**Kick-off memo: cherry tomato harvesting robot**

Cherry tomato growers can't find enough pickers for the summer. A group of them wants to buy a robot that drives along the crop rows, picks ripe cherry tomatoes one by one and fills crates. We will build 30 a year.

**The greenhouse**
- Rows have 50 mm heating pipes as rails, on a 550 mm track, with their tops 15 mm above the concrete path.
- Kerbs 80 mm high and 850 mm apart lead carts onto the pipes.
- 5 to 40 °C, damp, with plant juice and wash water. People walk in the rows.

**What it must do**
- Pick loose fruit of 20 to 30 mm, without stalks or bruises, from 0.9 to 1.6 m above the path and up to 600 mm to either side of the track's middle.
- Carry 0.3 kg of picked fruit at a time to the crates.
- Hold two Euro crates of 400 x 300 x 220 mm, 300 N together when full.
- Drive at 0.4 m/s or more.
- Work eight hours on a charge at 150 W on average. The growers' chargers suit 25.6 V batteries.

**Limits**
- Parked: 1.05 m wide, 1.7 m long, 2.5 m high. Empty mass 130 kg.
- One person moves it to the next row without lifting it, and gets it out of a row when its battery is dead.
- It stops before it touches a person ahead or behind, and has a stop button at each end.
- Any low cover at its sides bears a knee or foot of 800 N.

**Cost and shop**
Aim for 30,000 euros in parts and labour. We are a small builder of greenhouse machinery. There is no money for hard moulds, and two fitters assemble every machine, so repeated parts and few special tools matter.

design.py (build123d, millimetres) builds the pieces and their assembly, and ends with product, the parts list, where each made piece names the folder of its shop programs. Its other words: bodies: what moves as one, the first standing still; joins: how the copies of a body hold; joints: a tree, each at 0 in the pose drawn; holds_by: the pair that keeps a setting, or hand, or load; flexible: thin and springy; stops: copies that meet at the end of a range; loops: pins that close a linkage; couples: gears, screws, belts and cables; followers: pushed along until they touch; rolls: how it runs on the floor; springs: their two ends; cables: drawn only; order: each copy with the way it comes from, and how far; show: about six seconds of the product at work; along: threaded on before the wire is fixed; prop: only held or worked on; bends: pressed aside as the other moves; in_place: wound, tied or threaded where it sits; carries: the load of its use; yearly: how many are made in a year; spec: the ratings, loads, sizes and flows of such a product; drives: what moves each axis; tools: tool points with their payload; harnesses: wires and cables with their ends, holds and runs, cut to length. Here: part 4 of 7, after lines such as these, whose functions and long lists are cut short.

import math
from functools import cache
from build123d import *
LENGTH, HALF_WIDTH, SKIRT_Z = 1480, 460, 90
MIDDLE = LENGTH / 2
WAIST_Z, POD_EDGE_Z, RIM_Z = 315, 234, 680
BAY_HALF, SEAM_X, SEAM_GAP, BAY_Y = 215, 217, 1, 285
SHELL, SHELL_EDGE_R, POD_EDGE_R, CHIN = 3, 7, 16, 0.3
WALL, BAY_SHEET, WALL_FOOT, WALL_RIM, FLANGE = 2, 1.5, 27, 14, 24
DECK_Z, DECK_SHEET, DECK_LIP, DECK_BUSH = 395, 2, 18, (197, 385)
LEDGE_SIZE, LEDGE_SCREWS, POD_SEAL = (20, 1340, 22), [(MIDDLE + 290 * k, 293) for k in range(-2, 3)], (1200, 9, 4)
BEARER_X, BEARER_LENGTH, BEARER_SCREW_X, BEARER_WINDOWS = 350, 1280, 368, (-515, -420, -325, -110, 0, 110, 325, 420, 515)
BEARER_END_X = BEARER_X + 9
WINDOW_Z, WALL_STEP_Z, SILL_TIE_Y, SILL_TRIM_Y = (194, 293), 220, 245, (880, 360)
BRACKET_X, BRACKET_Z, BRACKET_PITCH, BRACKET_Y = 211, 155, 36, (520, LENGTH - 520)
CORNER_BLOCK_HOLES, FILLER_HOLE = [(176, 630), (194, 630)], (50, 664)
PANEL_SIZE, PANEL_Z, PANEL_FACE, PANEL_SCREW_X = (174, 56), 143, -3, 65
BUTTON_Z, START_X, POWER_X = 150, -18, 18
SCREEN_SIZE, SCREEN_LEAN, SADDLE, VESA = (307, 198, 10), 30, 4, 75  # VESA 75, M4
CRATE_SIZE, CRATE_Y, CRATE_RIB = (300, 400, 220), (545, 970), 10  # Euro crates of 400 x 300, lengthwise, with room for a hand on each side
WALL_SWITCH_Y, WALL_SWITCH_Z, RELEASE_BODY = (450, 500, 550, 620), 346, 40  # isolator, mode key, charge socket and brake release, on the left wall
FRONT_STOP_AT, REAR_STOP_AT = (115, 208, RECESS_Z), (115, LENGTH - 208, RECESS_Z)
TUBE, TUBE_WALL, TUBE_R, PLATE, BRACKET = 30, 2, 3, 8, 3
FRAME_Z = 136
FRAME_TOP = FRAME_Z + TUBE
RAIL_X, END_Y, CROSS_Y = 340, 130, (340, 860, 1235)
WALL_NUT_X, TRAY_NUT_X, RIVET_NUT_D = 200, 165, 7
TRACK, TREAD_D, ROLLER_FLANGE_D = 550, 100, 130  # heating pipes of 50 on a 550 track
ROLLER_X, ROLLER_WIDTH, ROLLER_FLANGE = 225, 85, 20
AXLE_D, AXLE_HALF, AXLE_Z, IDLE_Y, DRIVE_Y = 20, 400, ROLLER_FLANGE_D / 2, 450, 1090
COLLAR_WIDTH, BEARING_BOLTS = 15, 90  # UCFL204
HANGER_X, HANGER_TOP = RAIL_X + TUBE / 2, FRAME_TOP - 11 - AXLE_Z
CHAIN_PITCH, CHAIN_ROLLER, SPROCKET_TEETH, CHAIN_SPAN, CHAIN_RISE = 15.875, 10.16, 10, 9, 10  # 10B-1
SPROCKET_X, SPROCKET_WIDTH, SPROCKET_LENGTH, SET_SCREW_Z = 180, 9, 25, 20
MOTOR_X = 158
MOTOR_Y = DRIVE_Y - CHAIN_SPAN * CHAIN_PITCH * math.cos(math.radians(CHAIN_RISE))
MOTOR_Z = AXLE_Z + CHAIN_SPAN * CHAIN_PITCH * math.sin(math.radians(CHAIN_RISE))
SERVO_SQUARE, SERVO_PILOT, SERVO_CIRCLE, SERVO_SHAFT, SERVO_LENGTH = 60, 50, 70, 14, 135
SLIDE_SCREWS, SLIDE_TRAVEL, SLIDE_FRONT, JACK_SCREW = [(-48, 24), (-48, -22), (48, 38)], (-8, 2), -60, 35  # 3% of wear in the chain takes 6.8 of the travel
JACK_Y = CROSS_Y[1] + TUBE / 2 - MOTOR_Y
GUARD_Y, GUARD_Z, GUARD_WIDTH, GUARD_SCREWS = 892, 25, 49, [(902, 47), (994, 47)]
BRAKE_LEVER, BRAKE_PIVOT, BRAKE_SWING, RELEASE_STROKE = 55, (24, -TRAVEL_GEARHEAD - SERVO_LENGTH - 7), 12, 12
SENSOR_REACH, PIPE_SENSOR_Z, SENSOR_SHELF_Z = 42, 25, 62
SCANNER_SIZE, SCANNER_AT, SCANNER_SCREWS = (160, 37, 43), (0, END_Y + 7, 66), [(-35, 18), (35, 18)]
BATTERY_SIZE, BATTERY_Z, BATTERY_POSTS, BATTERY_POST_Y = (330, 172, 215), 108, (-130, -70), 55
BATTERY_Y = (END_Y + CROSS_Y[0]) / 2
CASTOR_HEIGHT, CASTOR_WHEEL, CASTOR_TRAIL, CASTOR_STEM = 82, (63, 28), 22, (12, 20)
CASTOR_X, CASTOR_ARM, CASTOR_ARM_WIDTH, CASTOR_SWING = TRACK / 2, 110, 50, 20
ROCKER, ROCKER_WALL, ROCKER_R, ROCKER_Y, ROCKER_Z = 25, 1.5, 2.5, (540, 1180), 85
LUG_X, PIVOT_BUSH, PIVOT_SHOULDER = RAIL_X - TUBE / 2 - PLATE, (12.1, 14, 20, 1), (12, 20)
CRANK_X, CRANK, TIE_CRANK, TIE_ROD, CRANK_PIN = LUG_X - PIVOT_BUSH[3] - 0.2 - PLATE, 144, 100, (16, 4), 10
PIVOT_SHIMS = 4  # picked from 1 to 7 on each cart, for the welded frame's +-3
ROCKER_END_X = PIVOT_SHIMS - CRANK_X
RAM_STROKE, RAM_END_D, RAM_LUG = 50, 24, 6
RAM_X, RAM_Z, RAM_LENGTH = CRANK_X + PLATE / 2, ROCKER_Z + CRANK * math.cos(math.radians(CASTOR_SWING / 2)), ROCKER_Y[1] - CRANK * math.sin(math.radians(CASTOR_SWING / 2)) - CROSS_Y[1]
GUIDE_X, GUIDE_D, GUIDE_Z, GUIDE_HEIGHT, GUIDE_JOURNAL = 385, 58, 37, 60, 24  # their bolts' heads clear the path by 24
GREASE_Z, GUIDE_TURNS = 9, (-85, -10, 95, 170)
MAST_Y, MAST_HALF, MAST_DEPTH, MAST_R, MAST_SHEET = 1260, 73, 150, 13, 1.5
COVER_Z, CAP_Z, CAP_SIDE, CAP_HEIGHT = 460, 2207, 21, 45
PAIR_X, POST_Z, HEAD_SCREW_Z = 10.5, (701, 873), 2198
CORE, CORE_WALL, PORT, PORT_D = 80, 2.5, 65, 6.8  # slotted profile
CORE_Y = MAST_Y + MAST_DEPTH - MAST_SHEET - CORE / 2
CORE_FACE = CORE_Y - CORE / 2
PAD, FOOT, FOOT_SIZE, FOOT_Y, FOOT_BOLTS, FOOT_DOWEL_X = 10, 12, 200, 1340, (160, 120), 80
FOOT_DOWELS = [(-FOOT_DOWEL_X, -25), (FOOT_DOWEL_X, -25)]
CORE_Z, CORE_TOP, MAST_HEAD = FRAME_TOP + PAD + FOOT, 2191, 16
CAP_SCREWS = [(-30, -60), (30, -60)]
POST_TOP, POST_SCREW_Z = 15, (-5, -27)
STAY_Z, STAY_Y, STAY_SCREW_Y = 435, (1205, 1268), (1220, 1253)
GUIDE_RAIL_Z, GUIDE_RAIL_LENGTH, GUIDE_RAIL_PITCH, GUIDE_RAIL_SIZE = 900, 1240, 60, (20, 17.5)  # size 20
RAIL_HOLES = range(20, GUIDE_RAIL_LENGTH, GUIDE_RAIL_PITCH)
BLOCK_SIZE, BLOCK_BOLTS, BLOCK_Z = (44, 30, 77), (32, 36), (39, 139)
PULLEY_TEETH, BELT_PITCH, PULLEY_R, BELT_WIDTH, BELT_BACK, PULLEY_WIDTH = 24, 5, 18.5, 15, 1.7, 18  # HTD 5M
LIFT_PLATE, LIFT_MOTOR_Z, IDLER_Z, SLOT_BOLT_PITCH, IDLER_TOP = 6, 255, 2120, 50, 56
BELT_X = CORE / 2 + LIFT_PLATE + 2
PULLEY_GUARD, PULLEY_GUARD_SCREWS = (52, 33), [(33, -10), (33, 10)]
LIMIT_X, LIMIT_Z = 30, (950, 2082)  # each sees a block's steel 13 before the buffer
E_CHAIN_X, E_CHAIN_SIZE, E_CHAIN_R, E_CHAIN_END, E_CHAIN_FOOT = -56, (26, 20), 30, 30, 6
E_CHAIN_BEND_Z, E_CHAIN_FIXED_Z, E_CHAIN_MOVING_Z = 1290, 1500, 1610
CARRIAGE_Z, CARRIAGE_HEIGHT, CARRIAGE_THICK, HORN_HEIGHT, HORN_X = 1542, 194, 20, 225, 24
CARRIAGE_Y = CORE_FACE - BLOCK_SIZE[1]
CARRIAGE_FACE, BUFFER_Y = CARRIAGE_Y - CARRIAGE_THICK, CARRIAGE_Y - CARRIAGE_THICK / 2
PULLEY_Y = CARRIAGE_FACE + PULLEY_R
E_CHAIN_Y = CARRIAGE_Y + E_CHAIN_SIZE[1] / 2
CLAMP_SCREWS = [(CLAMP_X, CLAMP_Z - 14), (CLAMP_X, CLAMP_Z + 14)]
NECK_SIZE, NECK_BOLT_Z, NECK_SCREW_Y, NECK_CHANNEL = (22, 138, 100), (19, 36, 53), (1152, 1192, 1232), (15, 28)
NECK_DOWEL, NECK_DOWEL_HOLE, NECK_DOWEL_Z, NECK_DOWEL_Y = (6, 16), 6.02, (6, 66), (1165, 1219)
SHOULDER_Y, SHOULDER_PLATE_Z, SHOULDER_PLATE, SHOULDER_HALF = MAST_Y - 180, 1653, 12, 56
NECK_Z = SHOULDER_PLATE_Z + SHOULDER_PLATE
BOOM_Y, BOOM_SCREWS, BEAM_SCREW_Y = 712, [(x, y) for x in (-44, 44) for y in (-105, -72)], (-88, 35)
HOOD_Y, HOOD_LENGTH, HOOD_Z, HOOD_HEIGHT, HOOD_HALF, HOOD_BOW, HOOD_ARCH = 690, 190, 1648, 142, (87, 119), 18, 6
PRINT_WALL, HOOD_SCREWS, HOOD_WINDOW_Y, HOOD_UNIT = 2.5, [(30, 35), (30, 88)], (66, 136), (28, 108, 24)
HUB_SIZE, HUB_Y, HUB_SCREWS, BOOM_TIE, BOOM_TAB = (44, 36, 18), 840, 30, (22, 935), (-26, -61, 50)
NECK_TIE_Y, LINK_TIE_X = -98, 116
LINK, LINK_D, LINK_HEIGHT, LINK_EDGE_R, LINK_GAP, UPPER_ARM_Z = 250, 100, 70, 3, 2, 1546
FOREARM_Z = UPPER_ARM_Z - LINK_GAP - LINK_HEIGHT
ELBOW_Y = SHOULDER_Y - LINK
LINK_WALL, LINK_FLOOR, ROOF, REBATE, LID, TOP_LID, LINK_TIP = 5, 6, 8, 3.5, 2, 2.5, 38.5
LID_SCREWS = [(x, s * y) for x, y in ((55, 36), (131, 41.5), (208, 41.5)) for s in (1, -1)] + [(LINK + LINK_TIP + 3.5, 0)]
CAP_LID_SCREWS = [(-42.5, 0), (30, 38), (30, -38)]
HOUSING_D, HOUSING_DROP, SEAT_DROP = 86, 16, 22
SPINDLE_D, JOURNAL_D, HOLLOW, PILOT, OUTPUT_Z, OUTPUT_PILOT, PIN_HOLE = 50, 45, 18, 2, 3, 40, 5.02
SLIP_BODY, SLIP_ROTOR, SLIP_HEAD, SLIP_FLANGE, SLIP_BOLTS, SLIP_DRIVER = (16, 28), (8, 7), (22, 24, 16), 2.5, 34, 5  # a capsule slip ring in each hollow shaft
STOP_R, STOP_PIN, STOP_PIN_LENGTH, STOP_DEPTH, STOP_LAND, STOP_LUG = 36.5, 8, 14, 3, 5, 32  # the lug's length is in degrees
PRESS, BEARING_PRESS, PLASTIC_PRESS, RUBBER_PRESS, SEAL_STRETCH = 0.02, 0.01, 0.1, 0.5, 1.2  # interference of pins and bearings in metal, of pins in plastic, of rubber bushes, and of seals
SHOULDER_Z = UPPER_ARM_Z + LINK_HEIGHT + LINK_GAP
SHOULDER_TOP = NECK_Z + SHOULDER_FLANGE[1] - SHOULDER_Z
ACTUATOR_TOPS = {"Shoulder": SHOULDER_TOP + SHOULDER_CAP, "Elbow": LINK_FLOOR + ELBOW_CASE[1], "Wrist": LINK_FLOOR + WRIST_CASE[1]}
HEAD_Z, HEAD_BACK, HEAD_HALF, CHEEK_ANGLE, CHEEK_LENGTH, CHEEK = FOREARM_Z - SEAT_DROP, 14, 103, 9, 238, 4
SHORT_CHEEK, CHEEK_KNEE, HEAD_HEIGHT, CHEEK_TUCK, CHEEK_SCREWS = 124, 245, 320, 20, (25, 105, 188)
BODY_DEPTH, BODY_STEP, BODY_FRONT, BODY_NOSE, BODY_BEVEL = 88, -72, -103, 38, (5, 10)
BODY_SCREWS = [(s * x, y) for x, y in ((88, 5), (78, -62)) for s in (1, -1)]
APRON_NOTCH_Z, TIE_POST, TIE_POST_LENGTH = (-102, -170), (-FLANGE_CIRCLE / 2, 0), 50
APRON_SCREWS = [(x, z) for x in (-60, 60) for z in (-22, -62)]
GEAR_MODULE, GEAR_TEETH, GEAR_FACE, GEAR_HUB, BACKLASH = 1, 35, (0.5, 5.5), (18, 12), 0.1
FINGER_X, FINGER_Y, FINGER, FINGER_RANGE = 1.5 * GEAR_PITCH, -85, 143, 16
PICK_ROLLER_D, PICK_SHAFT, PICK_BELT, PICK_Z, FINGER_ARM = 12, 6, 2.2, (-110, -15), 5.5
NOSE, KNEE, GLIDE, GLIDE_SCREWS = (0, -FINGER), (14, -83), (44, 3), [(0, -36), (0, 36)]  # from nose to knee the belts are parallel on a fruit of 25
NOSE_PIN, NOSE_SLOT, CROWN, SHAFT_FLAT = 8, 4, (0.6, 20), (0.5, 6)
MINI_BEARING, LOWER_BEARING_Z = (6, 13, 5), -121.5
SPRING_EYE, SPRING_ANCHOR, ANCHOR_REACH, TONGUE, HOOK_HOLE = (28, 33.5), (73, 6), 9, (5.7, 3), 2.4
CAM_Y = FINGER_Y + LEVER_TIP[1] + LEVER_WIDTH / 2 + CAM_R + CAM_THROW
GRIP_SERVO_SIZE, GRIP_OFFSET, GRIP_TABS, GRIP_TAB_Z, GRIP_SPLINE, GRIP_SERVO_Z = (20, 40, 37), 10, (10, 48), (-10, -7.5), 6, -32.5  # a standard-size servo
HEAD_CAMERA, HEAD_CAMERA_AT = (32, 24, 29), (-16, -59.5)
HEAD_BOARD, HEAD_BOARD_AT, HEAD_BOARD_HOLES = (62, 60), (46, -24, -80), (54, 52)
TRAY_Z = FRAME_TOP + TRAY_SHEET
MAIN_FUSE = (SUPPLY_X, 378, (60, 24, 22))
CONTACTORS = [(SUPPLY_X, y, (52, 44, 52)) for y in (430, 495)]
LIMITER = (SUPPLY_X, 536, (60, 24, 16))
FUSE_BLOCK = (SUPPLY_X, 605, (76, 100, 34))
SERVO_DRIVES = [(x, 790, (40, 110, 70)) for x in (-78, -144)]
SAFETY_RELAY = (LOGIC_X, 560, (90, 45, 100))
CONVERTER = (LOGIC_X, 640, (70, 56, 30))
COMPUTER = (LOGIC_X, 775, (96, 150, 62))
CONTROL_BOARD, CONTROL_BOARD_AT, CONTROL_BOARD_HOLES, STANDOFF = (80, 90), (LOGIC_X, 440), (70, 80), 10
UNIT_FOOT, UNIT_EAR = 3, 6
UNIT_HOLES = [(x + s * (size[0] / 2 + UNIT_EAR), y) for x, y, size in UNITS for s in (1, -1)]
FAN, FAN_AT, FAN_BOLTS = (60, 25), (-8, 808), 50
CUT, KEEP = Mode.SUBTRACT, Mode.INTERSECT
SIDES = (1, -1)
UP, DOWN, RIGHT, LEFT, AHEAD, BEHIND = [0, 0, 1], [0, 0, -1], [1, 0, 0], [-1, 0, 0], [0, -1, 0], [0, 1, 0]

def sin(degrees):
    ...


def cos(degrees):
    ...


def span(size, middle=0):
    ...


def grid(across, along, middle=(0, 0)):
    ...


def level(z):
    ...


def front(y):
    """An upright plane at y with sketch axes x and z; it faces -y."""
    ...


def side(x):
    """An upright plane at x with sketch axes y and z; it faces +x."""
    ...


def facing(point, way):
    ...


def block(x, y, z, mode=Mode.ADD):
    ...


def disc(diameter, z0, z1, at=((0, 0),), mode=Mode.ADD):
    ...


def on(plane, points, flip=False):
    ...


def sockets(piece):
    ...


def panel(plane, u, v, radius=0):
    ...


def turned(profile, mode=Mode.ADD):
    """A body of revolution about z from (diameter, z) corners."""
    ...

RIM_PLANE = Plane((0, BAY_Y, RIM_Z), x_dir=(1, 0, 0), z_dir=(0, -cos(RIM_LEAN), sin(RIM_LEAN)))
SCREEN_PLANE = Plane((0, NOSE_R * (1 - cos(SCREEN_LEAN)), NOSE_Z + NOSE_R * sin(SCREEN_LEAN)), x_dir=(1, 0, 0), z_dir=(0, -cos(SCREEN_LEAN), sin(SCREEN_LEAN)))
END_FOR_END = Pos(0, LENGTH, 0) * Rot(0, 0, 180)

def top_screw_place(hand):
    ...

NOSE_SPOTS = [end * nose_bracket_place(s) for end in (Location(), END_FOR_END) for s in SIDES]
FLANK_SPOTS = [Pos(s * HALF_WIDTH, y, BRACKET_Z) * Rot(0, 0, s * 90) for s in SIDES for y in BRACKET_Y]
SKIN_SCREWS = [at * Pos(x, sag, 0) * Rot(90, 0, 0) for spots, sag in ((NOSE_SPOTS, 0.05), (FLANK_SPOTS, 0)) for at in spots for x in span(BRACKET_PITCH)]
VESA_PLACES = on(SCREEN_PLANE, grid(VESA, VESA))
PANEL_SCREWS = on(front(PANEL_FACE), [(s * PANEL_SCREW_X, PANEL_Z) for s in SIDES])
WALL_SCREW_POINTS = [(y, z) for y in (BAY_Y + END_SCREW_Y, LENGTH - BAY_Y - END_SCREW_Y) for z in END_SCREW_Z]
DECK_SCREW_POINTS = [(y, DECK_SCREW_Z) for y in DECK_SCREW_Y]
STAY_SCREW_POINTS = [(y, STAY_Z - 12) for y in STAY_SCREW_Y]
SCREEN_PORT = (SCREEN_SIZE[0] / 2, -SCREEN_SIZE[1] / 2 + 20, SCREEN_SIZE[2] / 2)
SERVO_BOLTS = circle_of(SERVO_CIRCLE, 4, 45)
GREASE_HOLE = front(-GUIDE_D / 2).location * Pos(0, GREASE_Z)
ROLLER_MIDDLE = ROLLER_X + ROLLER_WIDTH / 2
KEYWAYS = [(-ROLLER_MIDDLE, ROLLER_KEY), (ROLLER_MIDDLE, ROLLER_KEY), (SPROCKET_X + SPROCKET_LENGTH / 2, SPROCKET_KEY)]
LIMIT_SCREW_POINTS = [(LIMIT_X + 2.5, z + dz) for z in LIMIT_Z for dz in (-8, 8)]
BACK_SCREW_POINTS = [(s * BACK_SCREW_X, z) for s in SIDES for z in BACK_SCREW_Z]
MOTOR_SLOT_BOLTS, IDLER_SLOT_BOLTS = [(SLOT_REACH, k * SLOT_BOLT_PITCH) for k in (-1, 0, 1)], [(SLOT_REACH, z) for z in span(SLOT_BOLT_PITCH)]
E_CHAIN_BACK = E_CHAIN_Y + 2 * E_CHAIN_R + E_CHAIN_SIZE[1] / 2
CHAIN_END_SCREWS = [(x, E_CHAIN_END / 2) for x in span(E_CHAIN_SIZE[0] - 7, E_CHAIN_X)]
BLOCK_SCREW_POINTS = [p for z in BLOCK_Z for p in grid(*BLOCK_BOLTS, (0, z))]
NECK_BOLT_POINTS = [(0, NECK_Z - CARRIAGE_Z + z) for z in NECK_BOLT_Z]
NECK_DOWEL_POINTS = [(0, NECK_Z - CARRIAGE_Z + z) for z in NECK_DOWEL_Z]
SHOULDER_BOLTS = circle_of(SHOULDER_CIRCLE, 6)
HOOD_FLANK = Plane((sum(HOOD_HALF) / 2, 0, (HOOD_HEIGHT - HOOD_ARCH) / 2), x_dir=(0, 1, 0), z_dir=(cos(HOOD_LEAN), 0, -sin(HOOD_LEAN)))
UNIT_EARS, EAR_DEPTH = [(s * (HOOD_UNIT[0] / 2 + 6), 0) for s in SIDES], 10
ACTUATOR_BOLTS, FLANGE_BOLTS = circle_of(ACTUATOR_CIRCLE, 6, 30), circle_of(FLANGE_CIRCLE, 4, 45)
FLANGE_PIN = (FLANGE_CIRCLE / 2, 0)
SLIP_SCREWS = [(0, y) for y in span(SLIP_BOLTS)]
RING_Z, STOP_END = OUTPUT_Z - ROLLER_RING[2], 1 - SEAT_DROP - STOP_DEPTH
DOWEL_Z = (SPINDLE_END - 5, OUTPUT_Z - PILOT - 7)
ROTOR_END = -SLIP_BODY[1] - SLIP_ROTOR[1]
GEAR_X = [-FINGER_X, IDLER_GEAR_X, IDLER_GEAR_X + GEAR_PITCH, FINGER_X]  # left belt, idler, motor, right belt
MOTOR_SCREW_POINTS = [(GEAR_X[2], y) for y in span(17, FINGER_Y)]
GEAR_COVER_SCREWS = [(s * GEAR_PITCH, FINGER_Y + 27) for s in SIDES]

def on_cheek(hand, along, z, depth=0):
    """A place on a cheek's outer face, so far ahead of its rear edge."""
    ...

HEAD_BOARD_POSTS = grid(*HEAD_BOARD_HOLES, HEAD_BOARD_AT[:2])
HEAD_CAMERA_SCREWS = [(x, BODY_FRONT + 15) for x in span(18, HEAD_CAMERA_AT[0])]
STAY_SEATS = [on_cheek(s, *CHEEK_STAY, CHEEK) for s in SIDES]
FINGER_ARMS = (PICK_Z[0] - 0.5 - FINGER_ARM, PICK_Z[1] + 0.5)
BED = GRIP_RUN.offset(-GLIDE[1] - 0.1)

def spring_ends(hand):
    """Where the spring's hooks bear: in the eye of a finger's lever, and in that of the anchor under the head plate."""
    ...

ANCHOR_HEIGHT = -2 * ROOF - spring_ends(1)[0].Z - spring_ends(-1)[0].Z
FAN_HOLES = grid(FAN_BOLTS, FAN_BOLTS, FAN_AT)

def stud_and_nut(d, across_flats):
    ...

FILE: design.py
@cache
def make_battery():
    wide, deep, high = BATTERY_SIZE
    with BuildPart() as part:
        extrude(panel(Plane.XY, span(wide - 3), span(deep - 3), 8), high - 30)
        extrude(panel(level(high - 30), span(wide), span(deep), 9), 30)
        for x in BATTERY_POSTS:
            disc(20, high, high + 5, [(x, BATTERY_POST_Y)])
            add(stud_and_nut(8, 13).moved(Pos(x, BATTERY_POST_Y, high + 5)))
    return part.part


@cache
def make_terminal_boot():
    """Grips a battery post's boss and covers its stud and ring; the lead leaves toward +y."""
    with BuildPart() as part:
        turned([(0, 0), (24, 0), (24, 21), (20, 25), (0, 25)])
        block(span(18), (0, 30), (0, 17))
        disc(20 - PLASTIC_PRESS, 0, 22.5, mode=CUT)
        block(span(15), (0, 30), (0, 15.5), CUT)
    return part.part


@cache
def make_panel_part(thread, bezel, cap, height, body, piece=None):
    """A push button, switch or socket: a bezel and cap in front of the panel at z = 0, a threaded neck and a body behind it."""
    with BuildPart() as part:
        turned([(0, -body), (thread - 2, -body), (thread - 2, -14), (thread, -14), (thread, 0), (bezel, 0), (bezel, 1), (bezel - 2, 2), (cap, 2), (cap, height - 0.5), (cap - 1, height), (0, height)])
        sockets(piece)
    return part.part


@cache
def make_isolator():
    with BuildPart() as part:
        add(make_panel_part(22, 40, 34, 8, 45))
        extrude(panel(level(8), span(9), span(34), 3), 14)
    return part.part


@cache
def make_key_switch():  # the key is left out
    with BuildPart() as part:
        add(make_panel_part(22, 29, 20, 10, 36, "Mode key switch"))
        block(span(2.4), span(9), (2, 10), CUT)
    return part.part


@cache
def make_release_barrel():
    with BuildPart() as part:
        add(make_panel_part(22, 29, 16, 6, RELEASE_BODY))
        disc(8.1, -26, 6, mode=CUT)
        disc(2.5, -RELEASE_BODY, 0, mode=CUT)
    return part.part


@cache
def make_release_knob():  # the quarter turn that locks it is left out
    """Pulled and locked, it lifts the travel brake without power, and the cart is pushed by the bay's rim."""
    with BuildPart() as part:
        turned([(0, -26), (8, -26), (8, 22), (14, 24), (36, 26), (36, 33), (30, 36), (0, 36)])
    return part.part


@cache
def make_stop_head():
    with BuildPart() as part:
        turned([(0, 8), (16, 8), (16, 13), (30, 13), (30, 20), (26, 23), (14, 25), (0, 25)])
    return part.part


def bare_board(size, fixings, hole):  # the parts on it are left out
    with BuildPart() as part:
        block(span(size[0]), span(size[1]), (0, 1.6))
        disc(hole, 0, 1.6, grid(*fixings), CUT)
    return part.part


@cache
def make_control_board():
    return bare_board(CONTROL_BOARD, CONTROL_BOARD_HOLES, 3.2)


@cache
def make_head_board():
    return bare_board(HEAD_BOARD, HEAD_BOARD_HOLES, 2.7)


# ---- Where the copies stand
HERE, OVER = Location(), Rot(180, 0, 0)
TUBE_Z = FRAME_Z + TUBE / 2
TO_MOTOR = (0, -cos(CHAIN_RISE), sin(CHAIN_RISE))
ROCKERS = [Pos(0, y, ROCKER_Z) * Rot(CASTOR_SWING, 0, 0) for y in ROCKER_Y]
CRANKS = [at * Rot(-CASTOR_SWING / 2, 0, 0) * side(CRANK_X).location for at in ROCKERS]
TIE_PINS = [at * Pos(0, TIE_CRANK) for at in CRANKS]
ROCKER_LUGS = [Plane((s * LUG_X, y, ROCKER_Z), x_dir=(0, s, 0), z_dir=(s, 0, 0)).location for y in ROCKER_Y for s in SIDES]
RAM, RAM_PINS = Pos(RAM_X, CROSS_Y[1], RAM_Z) * Rot(-90, 0, 0), on(side(RAM_X), [(CROSS_Y[1] + y, RAM_Z) for y in (0, RAM_LENGTH)])
CASTOR_SEATS = [at * Pos(s * CASTOR_X, CASTOR_ARM, -ROCKER / 2) for at in ROCKERS for s in SIDES]
CASTORS = [at * Rot(0, 0, 180) for at in CASTOR_SEATS]
BOTH_PODS = [Pos(0, MIDDLE, 0) * Rot(0, 0, turn) for turn in (0, 180)]
SCANNERS = [end * Pos(*SCANNER_AT) for end in (HERE, END_FOR_END)]
CASTOR_AXLE = Pos(0, CASTOR_TRAIL, CASTOR_WHEEL[0] / 2 - CASTOR_HEIGHT) * Rot(0, 90, 0)
GUIDES = [Pos(s * GUIDE_X, y, GUIDE_Z) for y in (END_Y, LENGTH - END_Y) for s in SIDES]
GUIDE_ROLLERS = [at * Rot(0, 0, turn) for at, turn in zip(GUIDES, GUIDE_TURNS)]
HANGERS = [Plane((s * HANGER_X, y, AXLE_Z), x_dir=(0, s, 0), z_dir=(s, 0, 0)).location for y in (IDLE_Y, DRIVE_Y) for s in SIDES]
COVER_BRACKETS = [at * Pos(0, SHELL + 0.5, 0) for at in NOSE_SPOTS] + [at * Pos(0, SHELL, 0) for at in FLANK_SPOTS]
PIPE_SENSORS = [end * Pos(-TRACK / 2, y - SENSOR_REACH, 0) for end, y in ((END_FOR_END, END_Y), (HERE, CROSS_Y[0]))]
WALL_NUTS = [(s * WALL_NUT_X, y) for s in SIDES for y in CROSS_Y]
TRAY_NUTS = [(s * TRAY_NUT_X, y) for s in SIDES for y in CROSS_Y]
STRAP_NUTS = [(0, END_Y), (0, CROSS_Y[0])]
BEARER_NUTS = grid(2 * BEARER_END_X, LENGTH - 2 * END_Y, (0, MIDDLE))
END_WALLS = [end * Pos(0, BAY_Y, 0) for end in (HERE, END_FOR_END)]
TOP_SCREWS = [end * top_screw_place(s) for end in (HERE, END_FOR_END) for s in SIDES]
TRAVEL_MOTOR = side(MOTOR_X).location * Pos(MOTOR_Y, MOTOR_Z)
JACK = front(MOTOR_Y + JACK_Y).location * Pos(MOTOR_X + PLATE / 2, MOTOR_Z)
RELEASE_LEVER = TRAVEL_MOTOR * side(0).location * Pos(*BRAKE_PIVOT)
LIFT_MOTOR, IDLER = on(side(CORE / 2), [(PULLEY_Y, LIFT_MOTOR_Z), (PULLEY_Y, IDLER_Z)])
PULLEY_SEAT = Pos(0, 0, LIFT_PLATE + 0.5)
CARRIAGE, HOOD = Pos(0, CARRIAGE_Y, CARRIAGE_Z), Pos(0, HOOD_Y, HOOD_Z)
ROW_CAMERAS, LAMPS = ([HOOD * Pos(0, y, 0) * Rot(0, 0, turn) * HOOD_FLANK.location for turn in (0, 180)] for y in HOOD_WINDOW_Y)
SHOULDER = Pos(0, SHOULDER_Y, SHOULDER_Z)
UPPER_ARM, FOREARM = Pos(0, SHOULDER_Y, UPPER_ARM_Z) * Rot(0, 0, -90), Pos(0, ELBOW_Y, FOREARM_Z) * Rot(0, 0, 90)
ELBOW, WRIST = UPPER_ARM * Pos(LINK, 0, 0), FOREARM * Pos(LINK, 0, 0)
SHOULDER_OUT, ELBOW_OUT, WRIST_OUT = SHOULDER * Rot(0, 0, -90), ELBOW * Rot(0, 0, 180), WRIST * Rot(0, 0, 180)
SLIP_RINGS = [at * Pos(0, 0, top) for at, top in zip((SHOULDER * Rot(0, 0, 90), ELBOW, WRIST), ACTUATOR_TOPS.values())]
HEAD = Pos(0, SHOULDER_Y, HEAD_Z)
LEFT_PIVOT, RIGHT_PIVOT = (HEAD * Pos(x, FINGER_Y, 0) for x in span(2 * FINGER_X))
NOSES, KNEES = ([at * Pos(s * x, y) for at, s in ((LEFT_PIVOT, 1), (RIGHT_PIVOT, -1))] for x, y in (NOSE, KNEE))
PIN_ENDS = [at * Pos(0, 0, z) * way for pair in zip(NOSES, KNEES) for at in pair for z, way in ((FINGER_ARMS[1] + FINGER_ARM, HERE), (FINGER_ARMS[0], OVER))]
BELTS = [at * Pos(0, 0, sum(PICK_Z) / 2) * Rot(0, turn, 0) for at, turn in ((LEFT_PIVOT, 0), (RIGHT_PIVOT, 180))]
BEDS = [at * Pos(0, 0, -sum(PICK_Z) / 2) * BED.location for at in BELTS]
GEARS = [HEAD * Pos(x, FINGER_Y, 0) for x in GEAR_X]
GRIP_SERVO = HEAD * Pos(0, CAM_Y, GRIP_SERVO_Z)
BUTTONS = on(front(PANEL_FACE), [(x, BUTTON_Z) for x in (START_X, POWER_X)])
STOP_BUTTONS = [Pos(*FRONT_STOP_AT), Pos(*REAR_STOP_AT)]
ISOLATOR, MODE_KEY, CHARGE_SOCKET, RELEASE = on(side(-BAY_HALF), [(y, WALL_SWITCH_Z) for y in WALL_SWITCH_Y], True)
POSTS_Z = (*POST_Z, STAY_Z - POST_TOP)
POST_SLOTS = on(front(CORE_FACE), [(0, z + dz) for z in POSTS_Z for dz in POST_SCREW_Z])
PLATE_SLOTS = [at * Pos(*p) for at, bolts in ((LIFT_MOTOR, MOTOR_SLOT_BOLTS), (IDLER, IDLER_SLOT_BOLTS)) for p in bolts]
CHAIN_SLOTS = on(side(-CORE / 2), [(CORE_Y, E_CHAIN_FIXED_Z + z) for z in (50, 78)], True)

MAST_MOUNTS = [Plane((s * CORE / 2, CORE_Y - s * 27, z), x_dir=(0, 0, 1), z_dir=(s, 0, 0)).location for s, heights in ((-1, (440, 790, 1140, 1470)), (1, (440, 840, 1220, 1600, 1975))) for z in heights]
FOOT_MOUNTS = [Pos(x, y, CORE_Z) * Rot(0, 0, turn) for x, y, turn in ((75, 1252, 180), (-60, 1342, 90), (60, 1342, 90))]
WALL_MOUNTS = [Plane((BAY_HALF - BAY_SHEET, y, z), x_dir=tuple(way), z_dir=(-1, 0, 0)).location
               for y, z, way in ((460, 335, BEHIND), (DECK_BUSH[1], 550, UP), *[(y, 320, BEHIND) for y in (700, 940, 1180)], (MIDDLE, 260, BEHIND))]


def on_axle(y, x, hand=1, z=AXLE_Z):
    """A place on an axle; its z points outward and its x to the keyway."""
    return Plane((hand * x, y, z), x_dir=TO_MOTOR, z_dir=(hand, 0, 0)).location


def raised(places, height):
    return [at * Pos(0, 0, height) for at in places]


def within(frame, places):
    return [frame * at for at in places]


def on_walls(points):
    return [at for s in SIDES for at in on(side(s * BAY_HALF), points, s < 0)]


def set_screw_in(hub, z, shaft, length):
    return hub * front(-shaft / 2 - length).location * Pos(0, z)


PLACES = {
    "Side rail": [Pos(s * RAIL_X, MIDDLE, TUBE_Z) for s in SIDES],
    "End tube": [Pos(0, y, TUBE_Z) for y in (END_Y, LENGTH - END_Y)],
    "Cross tube": [Pos(0, y, TUBE_Z) for y in CROSS_Y],
    "Axle hanger": HANGERS,
    "Rocker lug": ROCKER_LUGS,
    "Ram lug": raised(RAM_PINS[:1], -RAM_LUG / 2),
    "Mast pad": [Pos(0, FOOT_Y, FRAME_TOP)],
    "Motor plate": [TRAVEL_MOTOR],
    "Jack lug": [JACK],
    "Sensor bracket": raised(PIPE_SENSORS, SENSOR_SHELF_Z),
    "Scanner plate": SCANNERS,
    "Cover bracket": COVER_BRACKETS,
    "Bracket gusset": COVER_BRACKETS[4:],
    "Cover nut": [at * nut for at in COVER_BRACKETS for nut in on(front(BRACKET), [(x, 0) for x in span(BRACKET_PITCH)], True)],
    "Battery tray": [Pos(0, BATTERY_Y, BATTERY_Z - WALL)],
    "Guide post": GUIDES,
    "Rivet nut": on(level(FRAME_TOP - 11), WALL_NUTS + TRAY_NUTS + STRAP_NUTS + BEARER_NUTS),
    "Tube plug": [facing((s * (GUIDE_X + 20), y, TUBE_Z), (s, 0, 0)) for y in (END_Y, LENGTH - END_Y) for s in SIDES],
    "Guide roller": GUIDE_ROLLERS,
    "Grease screw": [at * GREASE_HOLE for at in GUIDE_ROLLERS],
    "Guide washer": raised(GUIDES, -3),
    "Guide bolt, thread lock": [at * OVER for at in raised(GUIDES, -3)],
    "Rocker tube": ROCKERS,
    "Rocker crank": CRANKS,
    "Rocker end": [at * side(ROCKER_END_X - PLATE).location for at in ROCKERS],
    "Castor arm": CASTOR_SEATS,
    "Pivot bush": ROCKER_LUGS,
    "Pivot shims": [at * side(-CRANK_X - PLATE).location for at in ROCKERS],
    "Pivot screw, thread lock": [at * Pos(0, 0, CRANK_X + PLATE - LUG_X - shims) for at, shims in zip(ROCKER_LUGS, (0, PIVOT_SHIMS) * 2)],
    "Tie rod": [TIE_PINS[0] * Pos(0, 0, -TIE_ROD[1] - 0.1) * Rot(0, 0, -CASTOR_SWING / 2)],
    "Tie rod screw, thread lock": [at * OVER for at in TIE_PINS],
    "Castor ram": [RAM],
    "Castor ram rod": [RAM],
    "Ram pin": [at * OVER for at in raised(RAM_PINS, RAM_END_D / 2 + 0.5)],
    "Ram pin nut": raised(RAM_PINS, RAM_END_D / 2 + 0.5),
    "Castor plate": CASTORS,
    "Castor fork": CASTORS,
    "Castor wheel": [at * CASTOR_AXLE for at in CASTORS],
    "Castor nut": raised(CASTORS, BRACKET),
    "Axle": [Pos(0, y, AXLE_Z) * Rot(90 - CHAIN_RISE, 0, 0) for y in (IDLE_Y, DRIVE_Y)],
    "Rail roller": [on_axle(y, ROLLER_X, s) for y in (IDLE_Y, DRIVE_Y) for s in SIDES],
    "Roller key": [Pos(s * ROLLER_MIDDLE, y, AXLE_Z) * Rot(90 - CHAIN_RISE, 0, 0) for y in (IDLE_Y, DRIVE_Y) for s in SIDES],
    "Sprocket key": [Pos(KEYWAYS[2][0], DRIVE_Y, AXLE_Z) * Rot(90 - CHAIN_RISE, 0, 0)],
    "Shaft collar": [on_axle(y, x, s) for y in (IDLE_Y, DRIVE_Y) for x in (ROLLER_X - COLLAR_WIDTH, ROLLER_X + ROLLER_WIDTH) for s in SIDES],
    "Axle bearing housing": raised(HANGERS, PAD),
    "Axle bearing ring": raised(HANGERS, PAD + 2.3),
    "Ring set screw": [set_screw_in(at, PAD + 2.3 + 27, AXLE_D, 5) for at in HANGERS],
    "Bearing washer": [at * Pos(x, 0, PAD + 11) for at in HANGERS for x in span(BEARING_BOLTS)],
    "Bearing screw": [at * Pos(x, 0, PAD + 13) for at in HANGERS for x in span(BEARING_BOLTS)],
    "Travel motor": [TRAVEL_MOTOR],
    "Travel motor shaft": [on_axle(MOTOR_Y, MOTOR_X, z=MOTOR_Z)],
    "Brake lever": [RELEASE_LEVER],
    "Motor slide": [TRAVEL_MOTOR],
    "Slide washer": within(TRAVEL_MOTOR, on(level(PLATE), SLIDE_SCREWS)),
    "Slide screw": within(TRAVEL_MOTOR, on(level(PLATE + 1.6), SLIDE_SCREWS)),
    "Jack screw": raised([JACK], PLATE),
    "Motor sprocket": [on_axle(MOTOR_Y, SPROCKET_X, z=MOTOR_Z)],
    "Axle sprocket": [on_axle(DRIVE_Y, SPROCKET_X)],
    "Hub set screw, thread lock": [set_screw_in(on_axle(DRIVE_Y, SPROCKET_X), SET_SCREW_Z, AXLE_D, 6), set_screw_in(on_axle(MOTOR_Y, SPROCKET_X, z=MOTOR_Z), SET_SCREW_Z, SERVO_SHAFT, 6), set_screw_in(LIFT_MOTOR * PULLEY_SEAT, PULLEY_WIDTH + 5, SERVO_SHAFT, 6)],
    "Drive chain": [on_axle(DRIVE_Y, SPROCKET_X)],
    "Travel motor washer": within(TRAVEL_MOTOR, on(level(PLATE), SERVO_BOLTS)),
    "Travel motor screw": within(TRAVEL_MOTOR, on(level(PLATE + 1), SERVO_BOLTS)),
    "Chain guard": [HERE],
    "Guard screw": on(side(MOTOR_X + WALL), GUARD_SCREWS),
    "Pipe sensor": raised(PIPE_SENSORS, PIPE_SENSOR_Z),
    "Sensor nut": raised(PIPE_SENSORS, SENSOR_SHELF_Z + BRACKET) + [at * OVER for at in raised(PIPE_SENSORS, SENSOR_SHELF_Z)],
    "Scanner": SCANNERS,
    "Scanner screw, nylon patch": [at * screw for at in SCANNERS for screw in on(front(BRACKET), SCANNER_SCREWS, True)],
    "Battery": [Pos(0, BATTERY_Y, BATTERY_Z)],
    "Terminal boot": [Pos(x, BATTERY_Y + BATTERY_POST_Y, BATTERY_Z + BATTERY_SIZE[2]) for x in BATTERY_POSTS],
    "Battery strap": [Pos(0, BATTERY_Y, FRAME_TOP)],
    "Strap screw": on(level(FRAME_TOP + WALL), STRAP_NUTS),
    "Electrics tray": [Pos(0, 0, FRAME_TOP)],
    "Electrics tray screw": on(level(TRAY_Z), TRAY_NUTS),
    "Main fuse": [Pos(*MAIN_FUSE[:2], TRAY_Z)],
    "Contactor": [Pos(x, y, TRAY_Z) for x, y, _ in CONTACTORS],
    "Inrush limiter": [Pos(*LIMITER[:2], TRAY_Z)],
    "Fuse block": [Pos(*FUSE_BLOCK[:2], TRAY_Z)],
    "Servo drive": [Pos(x, y, TRAY_Z) for x, y, _ in SERVO_DRIVES],
    "Safety relay": [Pos(*SAFETY_RELAY[:2], TRAY_Z)],
    "Converter": [Pos(*CONVERTER[:2], TRAY_Z)],
    "Computer": [Pos(*COMPUTER[:2], TRAY_Z)],
    "Unit nut": on(level(FRAME_TOP), UNIT_HOLES + FAN_HOLES, True),
    "Fan": [Pos(*FAN_AT, TRAY_Z)],
    "Fan filter": [Pos(*FAN_AT, FRAME_TOP) * OVER],
    "Fan screw, thread lock": on(level(TRAY_Z + FAN[1]), FAN_HOLES),
    "Unit screw, thread lock": on(level(TRAY_Z + UNIT_FOOT), UNIT_HOLES),
    "Control board": [Pos(*CONTROL_BOARD_AT, FRAME_TOP + STANDOFF)],
    "Board standoff": on(level(FRAME_TOP), grid(*CONTROL_BOARD_HOLES, CONTROL_BOARD_AT)),
    "Control board screw": on(level(FRAME_TOP + STANDOFF + 1.6), grid(*CONTROL_BOARD_HOLES, CONTROL_BOARD_AT)),
    "Isolator": [ISOLATOR],
    "Charge socket": [CHARGE_SOCKET],
    "Mode key switch": [MODE_KEY],
    "Release barrel": [RELEASE],
    "Release knob": [RELEASE],
    "Start button": BUTTONS[:1],
    "Power button": BUTTONS[1:2],
    "Emergency stop": STOP_BUTTONS,
    "Emergency stop head": STOP_BUTTONS,
    "Button nut": [at * OVER for at in raised(BUTTONS[:2], PANEL_FACE + 0.2)],
    "Panel nut": [at * OVER for at in raised(STOP_BUTTONS[:1], -SHELL) + raised([ISOLATOR, MODE_KEY, CHARGE_SOCKET, RELEASE], -BAY_SHEET) + raised(STOP_BUTTONS[1:], -SHELL)],
    "Right wall": [HERE],
    "Left wall": [HERE],
    "Edge trim": [Pos(s * (BAY_HALF - BAY_SHEET / 2), y, WINDOW_Z[0]) for s, y in zip(SIDES, SILL_TRIM_Y)] + [Pos(BAY_HALF - WALL_RIM, DECK_BUSH[1], RIM_Z - BAY_SHEET / 2) * Rot(0, -90, 0)],
    "Wall foot screw": on(level(FRAME_TOP + BAY_SHEET), WALL_NUTS),
    "Mast stay": [Pos(0, 0, STAY_Z)],
    "Mast stay nut": [at * OVER for at in raised(on_walls(STAY_SCREW_POINTS), -BAY_SHEET - WALL)],
    "Mast stay screw": on_walls(STAY_SCREW_POINTS),
    "Stay post screw, thread lock": [Pos(0, BUFFER_Y, STAY_Z + WALL)],
    "Pod ledge": BOTH_PODS,
    "Ledge nut": [at * OVER for at in raised(on_walls(LEDGE_SCREWS), -BAY_SHEET)],
    "Ledge screw": raised(on_walls(LEDGE_SCREWS), BAY_SHEET),
    "Pod seal": BOTH_PODS,
    "Pod bearer": BOTH_PODS,
    "Bearer screw, thread lock": on(level(FRAME_TOP + BRACKET + BAY_SHEET), [(s * BEARER_SCREW_X, y) for s in SIDES for y in BRACKET_Y]),
    "Bearer spacer": on(level(FRAME_TOP), BEARER_NUTS),
    "Bearer end screw, thread lock": on(level(FRAME_TOP + BRACKET + BAY_SHEET), BEARER_NUTS),
    "Deck": [Pos(0, MIDDLE, DECK_Z)],
    "Deck nut": [at * OVER for at in raised(on_walls(DECK_SCREW_POINTS), -BAY_SHEET - DECK_SHEET)],
    "Deck screw": on_walls(DECK_SCREW_POINTS),
    "End wall": END_WALLS,
    "End wall nut": [at * OVER for at in raised(on_walls(WALL_SCREW_POINTS[:2]) + on_walls(WALL_SCREW_POINTS[2:]), -2 * BAY_SHEET)],
    "End wall screw": on_walls(WALL_SCREW_POINTS),
    "Right corner block": [HERE, END_FOR_END],
    "Left corner block": [HERE, END_FOR_END],
    "Corner insert": raised(TOP_SCREWS, -SHELL - 0.4),
    "Corner block screw": [end * at for end in END_WALLS for at in on(front(BAY_SHEET), [(s * x, z) for s in SIDES for x, z in CORNER_BLOCK_HOLES], True)],
    "Ledge filler": [Pos(0, LENGTH - BAY_Y, RIM_Z)],
    "Filler screw": within(END_WALLS[1], on(front(BAY_SHEET), [(s * FILLER_HOLE[0], FILLER_HOLE[1]) for s in SIDES], True)),
    "Console": [RIM_PLANE.location],
    "Rear cover": [END_FOR_END * RIM_PLANE.location],
    "Pod": BOTH_PODS,
    "Skin screw": SKIN_SCREWS,
    "Top screw": TOP_SCREWS,
    "Button plate": [HERE],
    "Button backing": [HERE],
    "Button plate screw": PANEL_SCREWS,
    "Screen saddle": [SCREEN_PLANE.location],
    "Screen backing": [SCREEN_PLANE.location],
    "Screen": raised([SCREEN_PLANE.location], SADDLE),
    "Screen glass": raised([SCREEN_PLANE.location], SADDLE),
    "Screen plug": raised([SCREEN_PLANE.location * Pos(*SCREEN_PORT)], SADDLE),
    "Screen screw": [at * OVER for at in raised(VESA_PLACES, -11)],
    "Crate": [Pos(0, y, DECK_Z) for y in CRATE_Y],
    "Crate guide": [Pos(*corner, DECK_Z) * Rot(0, 0, turn) for y in CRATE_Y for corner, turn in zip(grid(CRATE_SIZE[0] - 2 * CRATE_RIB, CRATE_SIZE[1] - 2 * CRATE_RIB, (0, y)), (180, 90, 270, 0))],
    "Mast core": [Pos(0, CORE_Y, CORE_Z)],
    "Mast foot": [Pos(0, FOOT_Y, FRAME_TOP + PAD)],
    "Core screw": on(level(CORE_Z - FOOT), grid(PORT, PORT, (0, CORE_Y)), True),
    "Foot washer": on(level(CORE_Z), grid(*FOOT_BOLTS, (0, FOOT_Y))),
    "Foot screw": on(level(CORE_Z + 2), grid(*FOOT_BOLTS, (0, FOOT_Y))),
    "Foot dowel": [Pos(x, FOOT_Y + y, FRAME_TOP + 1) for x, y in FOOT_DOWELS],
    "Mast head": [Pos(0, CORE_Y, CORE_TOP)],
    "Mast head screw": on(level(CAP_Z), grid(PORT, PORT, (0, CORE_Y))),
    "Slot nut": POST_SLOTS + PLATE_SLOTS + CHAIN_SLOTS,
    "Nut bar": [Pos(0, CORE_FACE, GUIDE_RAIL_Z)],
    "Lift rail": [Pos(0, CORE_FACE, GUIDE_RAIL_Z)],
    "Lift block": [Pos(0, CORE_FACE, CARRIAGE_Z + z) for z in BLOCK_Z],
    "Rail screw": on(front(CORE_FACE - 9), [(0, GUIDE_RAIL_Z + z) for z in RAIL_HOLES]),
    "Cover post": [Pos(0, CORE_FACE, z) for z in POSTS_Z],
    "Post screw": raised(POST_SLOTS, 20),
    "Lift buffer": [Pos(0, BUFFER_Y, POST_Z[1] + POST_TOP), Pos(HORN_X, BUFFER_Y, CORE_TOP) * OVER],
    "Lift motor": [LIFT_MOTOR],
    "Lift motor shaft": [LIFT_MOTOR],
    "Lift motor plate": [LIFT_MOTOR],
    "Pulley guard": raised([LIFT_MOTOR], LIFT_PLATE),
    "Pulley guard screw, thread lock": within(LIFT_MOTOR, on(level(LIFT_PLATE + PRINT_WALL), PULLEY_GUARD_SCREWS)),
    "Lift motor screw": within(LIFT_MOTOR, on(level(LIFT_PLATE), SERVO_BOLTS)),
    "Idler plate": [IDLER],
    "Tension screw": [Pos((CORE + LIFT_PLATE) / 2, PULLEY_Y, CAP_Z)],
    "Lift plate screw": raised(PLATE_SLOTS, LIFT_PLATE),
    "Lift pulley": [LIFT_MOTOR * PULLEY_SEAT],
    "Idler sleeve": raised([IDLER], LIFT_PLATE),
    "Idler pulley": [IDLER * PULLEY_SEAT],
    "Idler screw, thread lock": raised([IDLER], LIFT_PLATE + PULLEY_WIDTH + 1),
    "Lift belt": [LIFT_MOTOR * Pos(0, 0, BELT_X - CORE / 2) * Rot(0, 0, 90)],
    "Limit switch": [Pos(LIMIT_X, CORE_FACE, z) for z in LIMIT_Z],
    "Limit switch screw": on(front(CORE_FACE - 8), LIMIT_SCREW_POINTS),
    "Energy chain": [Pos(E_CHAIN_X, E_CHAIN_Y + E_CHAIN_R, E_CHAIN_BEND_Z)],
    "Chain end": [Pos(E_CHAIN_X, E_CHAIN_BACK - E_CHAIN_SIZE[1], E_CHAIN_FIXED_Z), Pos(E_CHAIN_X, CARRIAGE_Y, E_CHAIN_MOVING_Z)],
    "Chain bracket": [Pos(0, CORE_Y, E_CHAIN_FIXED_Z)],
    "Chain bracket screw": raised(CHAIN_SLOTS, WALL),
    "Fixed end screw": on(front(E_CHAIN_BACK + WALL), [(x, E_CHAIN_FIXED_Z + z) for x, z in CHAIN_END_SCREWS], True),
    "Moving end screw": on(front(CARRIAGE_FACE), [(x, E_CHAIN_MOVING_Z + z) for x, z in CHAIN_END_SCREWS]),
    "Right mast cover": [Pos(0, MAST_Y, 0)],
    "Right slot brush": [Pos(0, MAST_Y + MAST_SHEET, 0)],
    "Left mast cover": [Pos(0, MAST_Y, 0)],
    "Left slot brush": [Pos(0, MAST_Y + MAST_SHEET, 0)],
    "Mast cover screw": on(front(MAST_Y), [(s * PAIR_X, z) for s in SIDES for z in (*POST_Z, HEAD_SCREW_Z)]) + on(front(MAST_Y + MAST_DEPTH), BACK_SCREW_POINTS, True),
    "Mast cap": [Pos(0, MAST_Y, CAP_Z)],
    "Mast cap screw": [Pos(x, CORE_Y + y, CAP_Z + 4) for x, y in CAP_SCREWS],
    "Mast tie mount": MAST_MOUNTS,

    "Foot tie mount": FOOT_MOUNTS,
    "Wall tie mount": WALL_MOUNTS,
    "Frame tie mount": [Pos(110, END_Y, FRAME_TOP), Pos(155, LENGTH - END_Y, FRAME_TOP) * Rot(0, 0, 90)],
    "Upper arm tie mount": [UPPER_ARM * Pos(LINK_TIE_X, 0, LINK_FLOOR)],
    "Forearm tie mount": [FOREARM * Pos(LINK_TIE_X, 0, LINK_FLOOR)],
    "Cable bush": [Pos(*DECK_BUSH, DECK_Z)],
    "Carriage plate": [CARRIAGE],
    "Block screw": within(CARRIAGE, on(front(-CARRIAGE_THICK), BLOCK_SCREW_POINTS)),
    "Belt clamp": [CARRIAGE * front(-CARRIAGE_THICK).location],
    "Belt clamp screw": within(CARRIAGE, on(front(-CARRIAGE_THICK - 8), CLAMP_SCREWS)),
    "Neck": [Pos(0, CARRIAGE_FACE, NECK_Z)],
    "Neck screw": within(CARRIAGE, on(front(-9), NECK_BOLT_POINTS, True)),
    "Neck dowel": within(CARRIAGE, on(front(-CARRIAGE_THICK - 9), NECK_DOWEL_POINTS, True)),
    "Shoulder plate": [Pos(0, SHOULDER_Y, SHOULDER_PLATE_Z)],
    "Shoulder plate screw": on(level(SHOULDER_PLATE_Z), [(0, y) for y in NECK_SCREW_Y], True),
    "Shoulder plate dowel": on(level(NECK_Z + 9), [(0, y) for y in NECK_DOWEL_Y], True),
    "Camera boom": [Pos(0, SHOULDER_Y, NECK_Z)],
    "Boom screw, thread lock": [Pos(x, SHOULDER_Y + y, NECK_Z + WALL) for x, y in BOOM_SCREWS],
    "Boom nut": [Pos(s * x, HOOD_Y + y, NECK_Z + WALL) for s in SIDES for x, y in HOOD_SCREWS],
    "Camera hub": [Pos(0, HUB_Y, NECK_Z + WALL)],
    "Camera hub screw, thread lock": on(level(NECK_Z), [(x, HUB_Y) for x in span(HUB_SCREWS)], True),
    "Right hood": [HOOD],
    "Left hood": [HOOD],
    "Hood screw": [Pos(s * x, HOOD_Y + y, NECK_Z - 4) * OVER for s in SIDES for x, y in HOOD_SCREWS],
    "Row camera": ROW_CAMERAS,
    "Lamp": LAMPS,
    "Hood insert": [at * Pos(x, y, -EAR_DEPTH) * OVER for pair in zip(ROW_CAMERAS, LAMPS) for at in pair for x, y in UNIT_EARS],
    "Ear screw": [at * Pos(x, y, -EAR_DEPTH - 2) * OVER for pair in zip(ROW_CAMERAS, LAMPS) for at in pair for x, y in UNIT_EARS],
    "Beam cover": [Pos(0, SHOULDER_Y, SHOULDER_PLATE_Z)],
    "Beam cover screw": [at for s in SIDES for at in on(side(s * (SHOULDER_HALF + PRINT_WALL)), [(SHOULDER_Y + y, NECK_Z - SHOULDER_PLATE / 2) for y in BEAM_SCREW_Y], s < 0)],
    "Shoulder housing": [SHOULDER],
    "Shoulder bearing outer ring": raised([SHOULDER], RING_Z),
    "Shoulder bearing inner ring": raised([SHOULDER], RING_Z),
    "Shoulder actuator": [SHOULDER],
    "Shoulder output": [SHOULDER_OUT],
    "Shoulder actuator screw": within(SHOULDER, on(level(SHOULDER_TOP + 5), SHOULDER_BOLTS)),
    "Shoulder spindle": [SHOULDER_OUT],
    "Upper arm": [UPPER_ARM],
    "Stop pad": [SHOULDER_OUT * Pos(0, 0, -SEAT_DROP), SHOULDER_OUT * Pos(0, 0, STOP_LAND - STOP_DEPTH - SEAT_DROP) * OVER],
    "Upper arm top lid": raised([UPPER_ARM], LINK_HEIGHT - TOP_LID),
    "Upper arm gasket": raised([UPPER_ARM], LINK_HEIGHT - REBATE),
    "Upper arm bottom lid": raised([UPPER_ARM], REBATE - LID),
    "Upper arm top screw": within(UPPER_ARM, on(level(LINK_HEIGHT), LID_SCREWS)),
    "Upper arm bottom screw": within(UPPER_ARM, on(level(REBATE - LID), CAP_LID_SCREWS, True)),
    "Elbow housing": [ELBOW],
    "Elbow bearing outer ring": raised([ELBOW], RING_Z),
    "Elbow bearing inner ring": raised([ELBOW], RING_Z),
    "Elbow bearing shim": raised([ELBOW], OUTPUT_Z),
    "Elbow stop pin": [ELBOW * Pos(-STOP_R, 0, STOP_END)],
    "Elbow spindle": [ELBOW_OUT],
    "Elbow actuator": [ELBOW],
    "Elbow output": [ELBOW_OUT],
    "Elbow actuator screw": within(ELBOW, on(level(LINK_FLOOR + 5), ACTUATOR_BOLTS)),
    "Forearm": [FOREARM],
    "Forearm top lid": raised([FOREARM], LINK_HEIGHT - TOP_LID),
    "Forearm gasket": raised([FOREARM], LINK_HEIGHT - REBATE),
    "Forearm bottom lid": raised([FOREARM], REBATE - LID),
    "Forearm top screw": within(FOREARM, on(level(LINK_HEIGHT), LID_SCREWS)),
    "Forearm bottom screw": within(FOREARM, on(level(REBATE - LID), CAP_LID_SCREWS, True)),
    "Wrist housing": [WRIST],
    "Wrist bearing outer ring": raised([WRIST], RING_Z),
    "Wrist bearing inner ring": raised([WRIST], RING_Z),
    "Wrist bearing shim": raised([WRIST], OUTPUT_Z),
    "Wrist stop pin": [WRIST * Pos(-STOP_R, 0, STOP_END)],
    "Wrist spindle": [WRIST_OUT],
    "Wrist actuator": [WRIST],
    "Wrist output": [WRIST_OUT],
    "Wrist actuator screw": within(WRIST, on(level(LINK_FLOOR + 5), ACTUATOR_BOLTS)),
    "Shoulder seal": [SHOULDER_OUT],
    "Shoulder dowel": [SHOULDER_OUT * Pos(*FLANGE_PIN, z) for z in DOWEL_Z],
    "Shoulder flange screw": within(SHOULDER_OUT, on(level(-SEAT_DROP - ROOF), FLANGE_BOLTS, True)),
    "Elbow seal": [ELBOW_OUT],
    "Elbow dowel": [ELBOW_OUT * Pos(*FLANGE_PIN, z) for z in DOWEL_Z],
    "Elbow flange screw": within(ELBOW_OUT, on(level(-SEAT_DROP - ROOF), FLANGE_BOLTS, True)),
    "Wrist seal": [WRIST_OUT],
    "Wrist dowel": [WRIST_OUT * Pos(*FLANGE_PIN, z) for z in DOWEL_Z],
    "Wrist flange screw": within(WRIST_OUT, on(level(-SEAT_DROP - ROOF), FLANGE_BOLTS, True)),
    "Slip ring": SLIP_RINGS,
    "Slip ring rotor": SLIP_RINGS,
    "Slip ring driver": raised(SLIP_RINGS, ROTOR_END + 1),
    "Slip ring screw, nylon patch": [at * screw for at in SLIP_RINGS for screw in on(level(SLIP_FLANGE), SLIP_SCREWS)],
    "Head plate": [HEAD],
    "Head body": [HEAD],
    "Head body screw": within(HEAD, on(level(-ROOF - 4), BODY_SCREWS, True)),
    "Right cheek": [HEAD],
    "Left cheek": [HEAD],
    "Cheek screw": [HEAD * on_cheek(s, along, -ROOF / 2) for s in SIDES for along in CHEEK_SCREWS],
    "Stay insert": within(HEAD, STAY_SEATS),
    "Stay screw": raised(within(HEAD, STAY_SEATS), CHEEK),
    "Apron": [HEAD * Pos(0, HEAD_BACK + 1, 0)],
    "Apron insert": within(HEAD, on(front(HEAD_BACK + 1), APRON_SCREWS, True)),
    "Apron screw": within(HEAD, on(front(HEAD_BACK + 1 + WALL), APRON_SCREWS, True)),
    "Head camera": [HEAD * Pos(HEAD_CAMERA_AT[0], BODY_FRONT + 3, HEAD_CAMERA_AT[1])],
    "Head camera screw": within(HEAD, on(level(HEAD_CAMERA_AT[1] - HEAD_CAMERA[2] / 2 - 4), HEAD_CAMERA_SCREWS, True)),
    "Head board": [HEAD * Pos(*HEAD_BOARD_AT)],
    "Head board screw": within(HEAD, on(level(HEAD_BOARD_AT[2] + 1.6), HEAD_BOARD_POSTS)),
    "Picker motor": raised(GEARS[2:3], -ROOF),
    "Picker motor shaft": raised(GEARS[2:3], -ROOF - 7.9),
    "Picker motor screw": within(HEAD, on(Plane.XY, MOTOR_SCREW_POINTS)),
    "Picker gear": GEARS[2:3],
    "Left belt gear": GEARS[:1],
    "Right belt gear": GEARS[3:],
    "Gear set screw, thread lock": [set_screw_in(at, GEAR_HUB[1] - 3, PICK_SHAFT - 2 * SHAFT_FLAT[0], 6) for at in (GEARS[0], *GEARS[2:])],
    "Idler gear": GEARS[1:2],
    "Idler gear pin": raised(GEARS[1:2], -ROOF),
    "Gear cover": [HEAD],
    "Gear cover screw": within(HEAD, on(level(3), GEAR_COVER_SCREWS)),
    "Belt bearing outer ring": [at * Pos(0, 0, z) for at in (LEFT_PIVOT, RIGHT_PIVOT) for z in (-MINI_BEARING[2], LOWER_BEARING_Z)],
    "Belt bearing inner ring": [at * Pos(0, 0, z) for at in (LEFT_PIVOT, RIGHT_PIVOT) for z in (-MINI_BEARING[2], LOWER_BEARING_Z)],
    "Belt shaft": raised([LEFT_PIVOT, RIGHT_PIVOT], LOWER_BEARING_Z),
    "Drive roller": raised([LEFT_PIVOT, RIGHT_PIVOT], PICK_Z[0]),
    "Roller set screw, thread lock": [at * side(PICK_ROLLER_D / 2).location * Pos(0, sum(PICK_Z) / 2) for at in (LEFT_PIVOT, RIGHT_PIVOT)],
    "Left finger": [LEFT_PIVOT],
    "Right finger": [RIGHT_PIVOT],
    "Nose pin": raised(NOSES, FINGER_ARMS[0] + FINGER_ARM),
    "Nose washer": PIN_ENDS,
    "Nose screw, thread lock": raised(PIN_ENDS, 0.5),
    "Nose roller": raised(NOSES, PICK_Z[0]),
    "Knee pin": raised(KNEES, FINGER_ARMS[0] + FINGER_ARM),
    "Knee roller": raised(KNEES, PICK_Z[0]),
    "Picking belt": BELTS,
    "Glide plate": BEDS,
    "Glide insert": [at * Pos(*point) for at in BEDS for point in GLIDE_SCREWS],
    "Glide screw": [at * Pos(*point, GLIDE[1] - 0.3) for at in BEDS for point in GLIDE_SCREWS],
    "Finger spring": [HEAD * facing(a, b - a) for a, b in (spring_ends(-1), spring_ends(1))],
    "Spring anchor": [HEAD * Plane(b, x_dir=a - b, z_dir=(0, 0, -s)).location for s in (-1, 1) for a, b in [spring_ends(s)]],
    "Anchor screw, thread lock": within(HEAD, on(level(-ROOF - ANCHOR_HEIGHT), [(s * SPRING_ANCHOR[0], SPRING_ANCHOR[1]) for s in (-1, 1)], True)),
    "Tie post": within(HEAD, on(level(-ROOF), [TIE_POST], True)),
    "Finger servo": [GRIP_SERVO],
    "Finger servo output": [GRIP_SERVO],
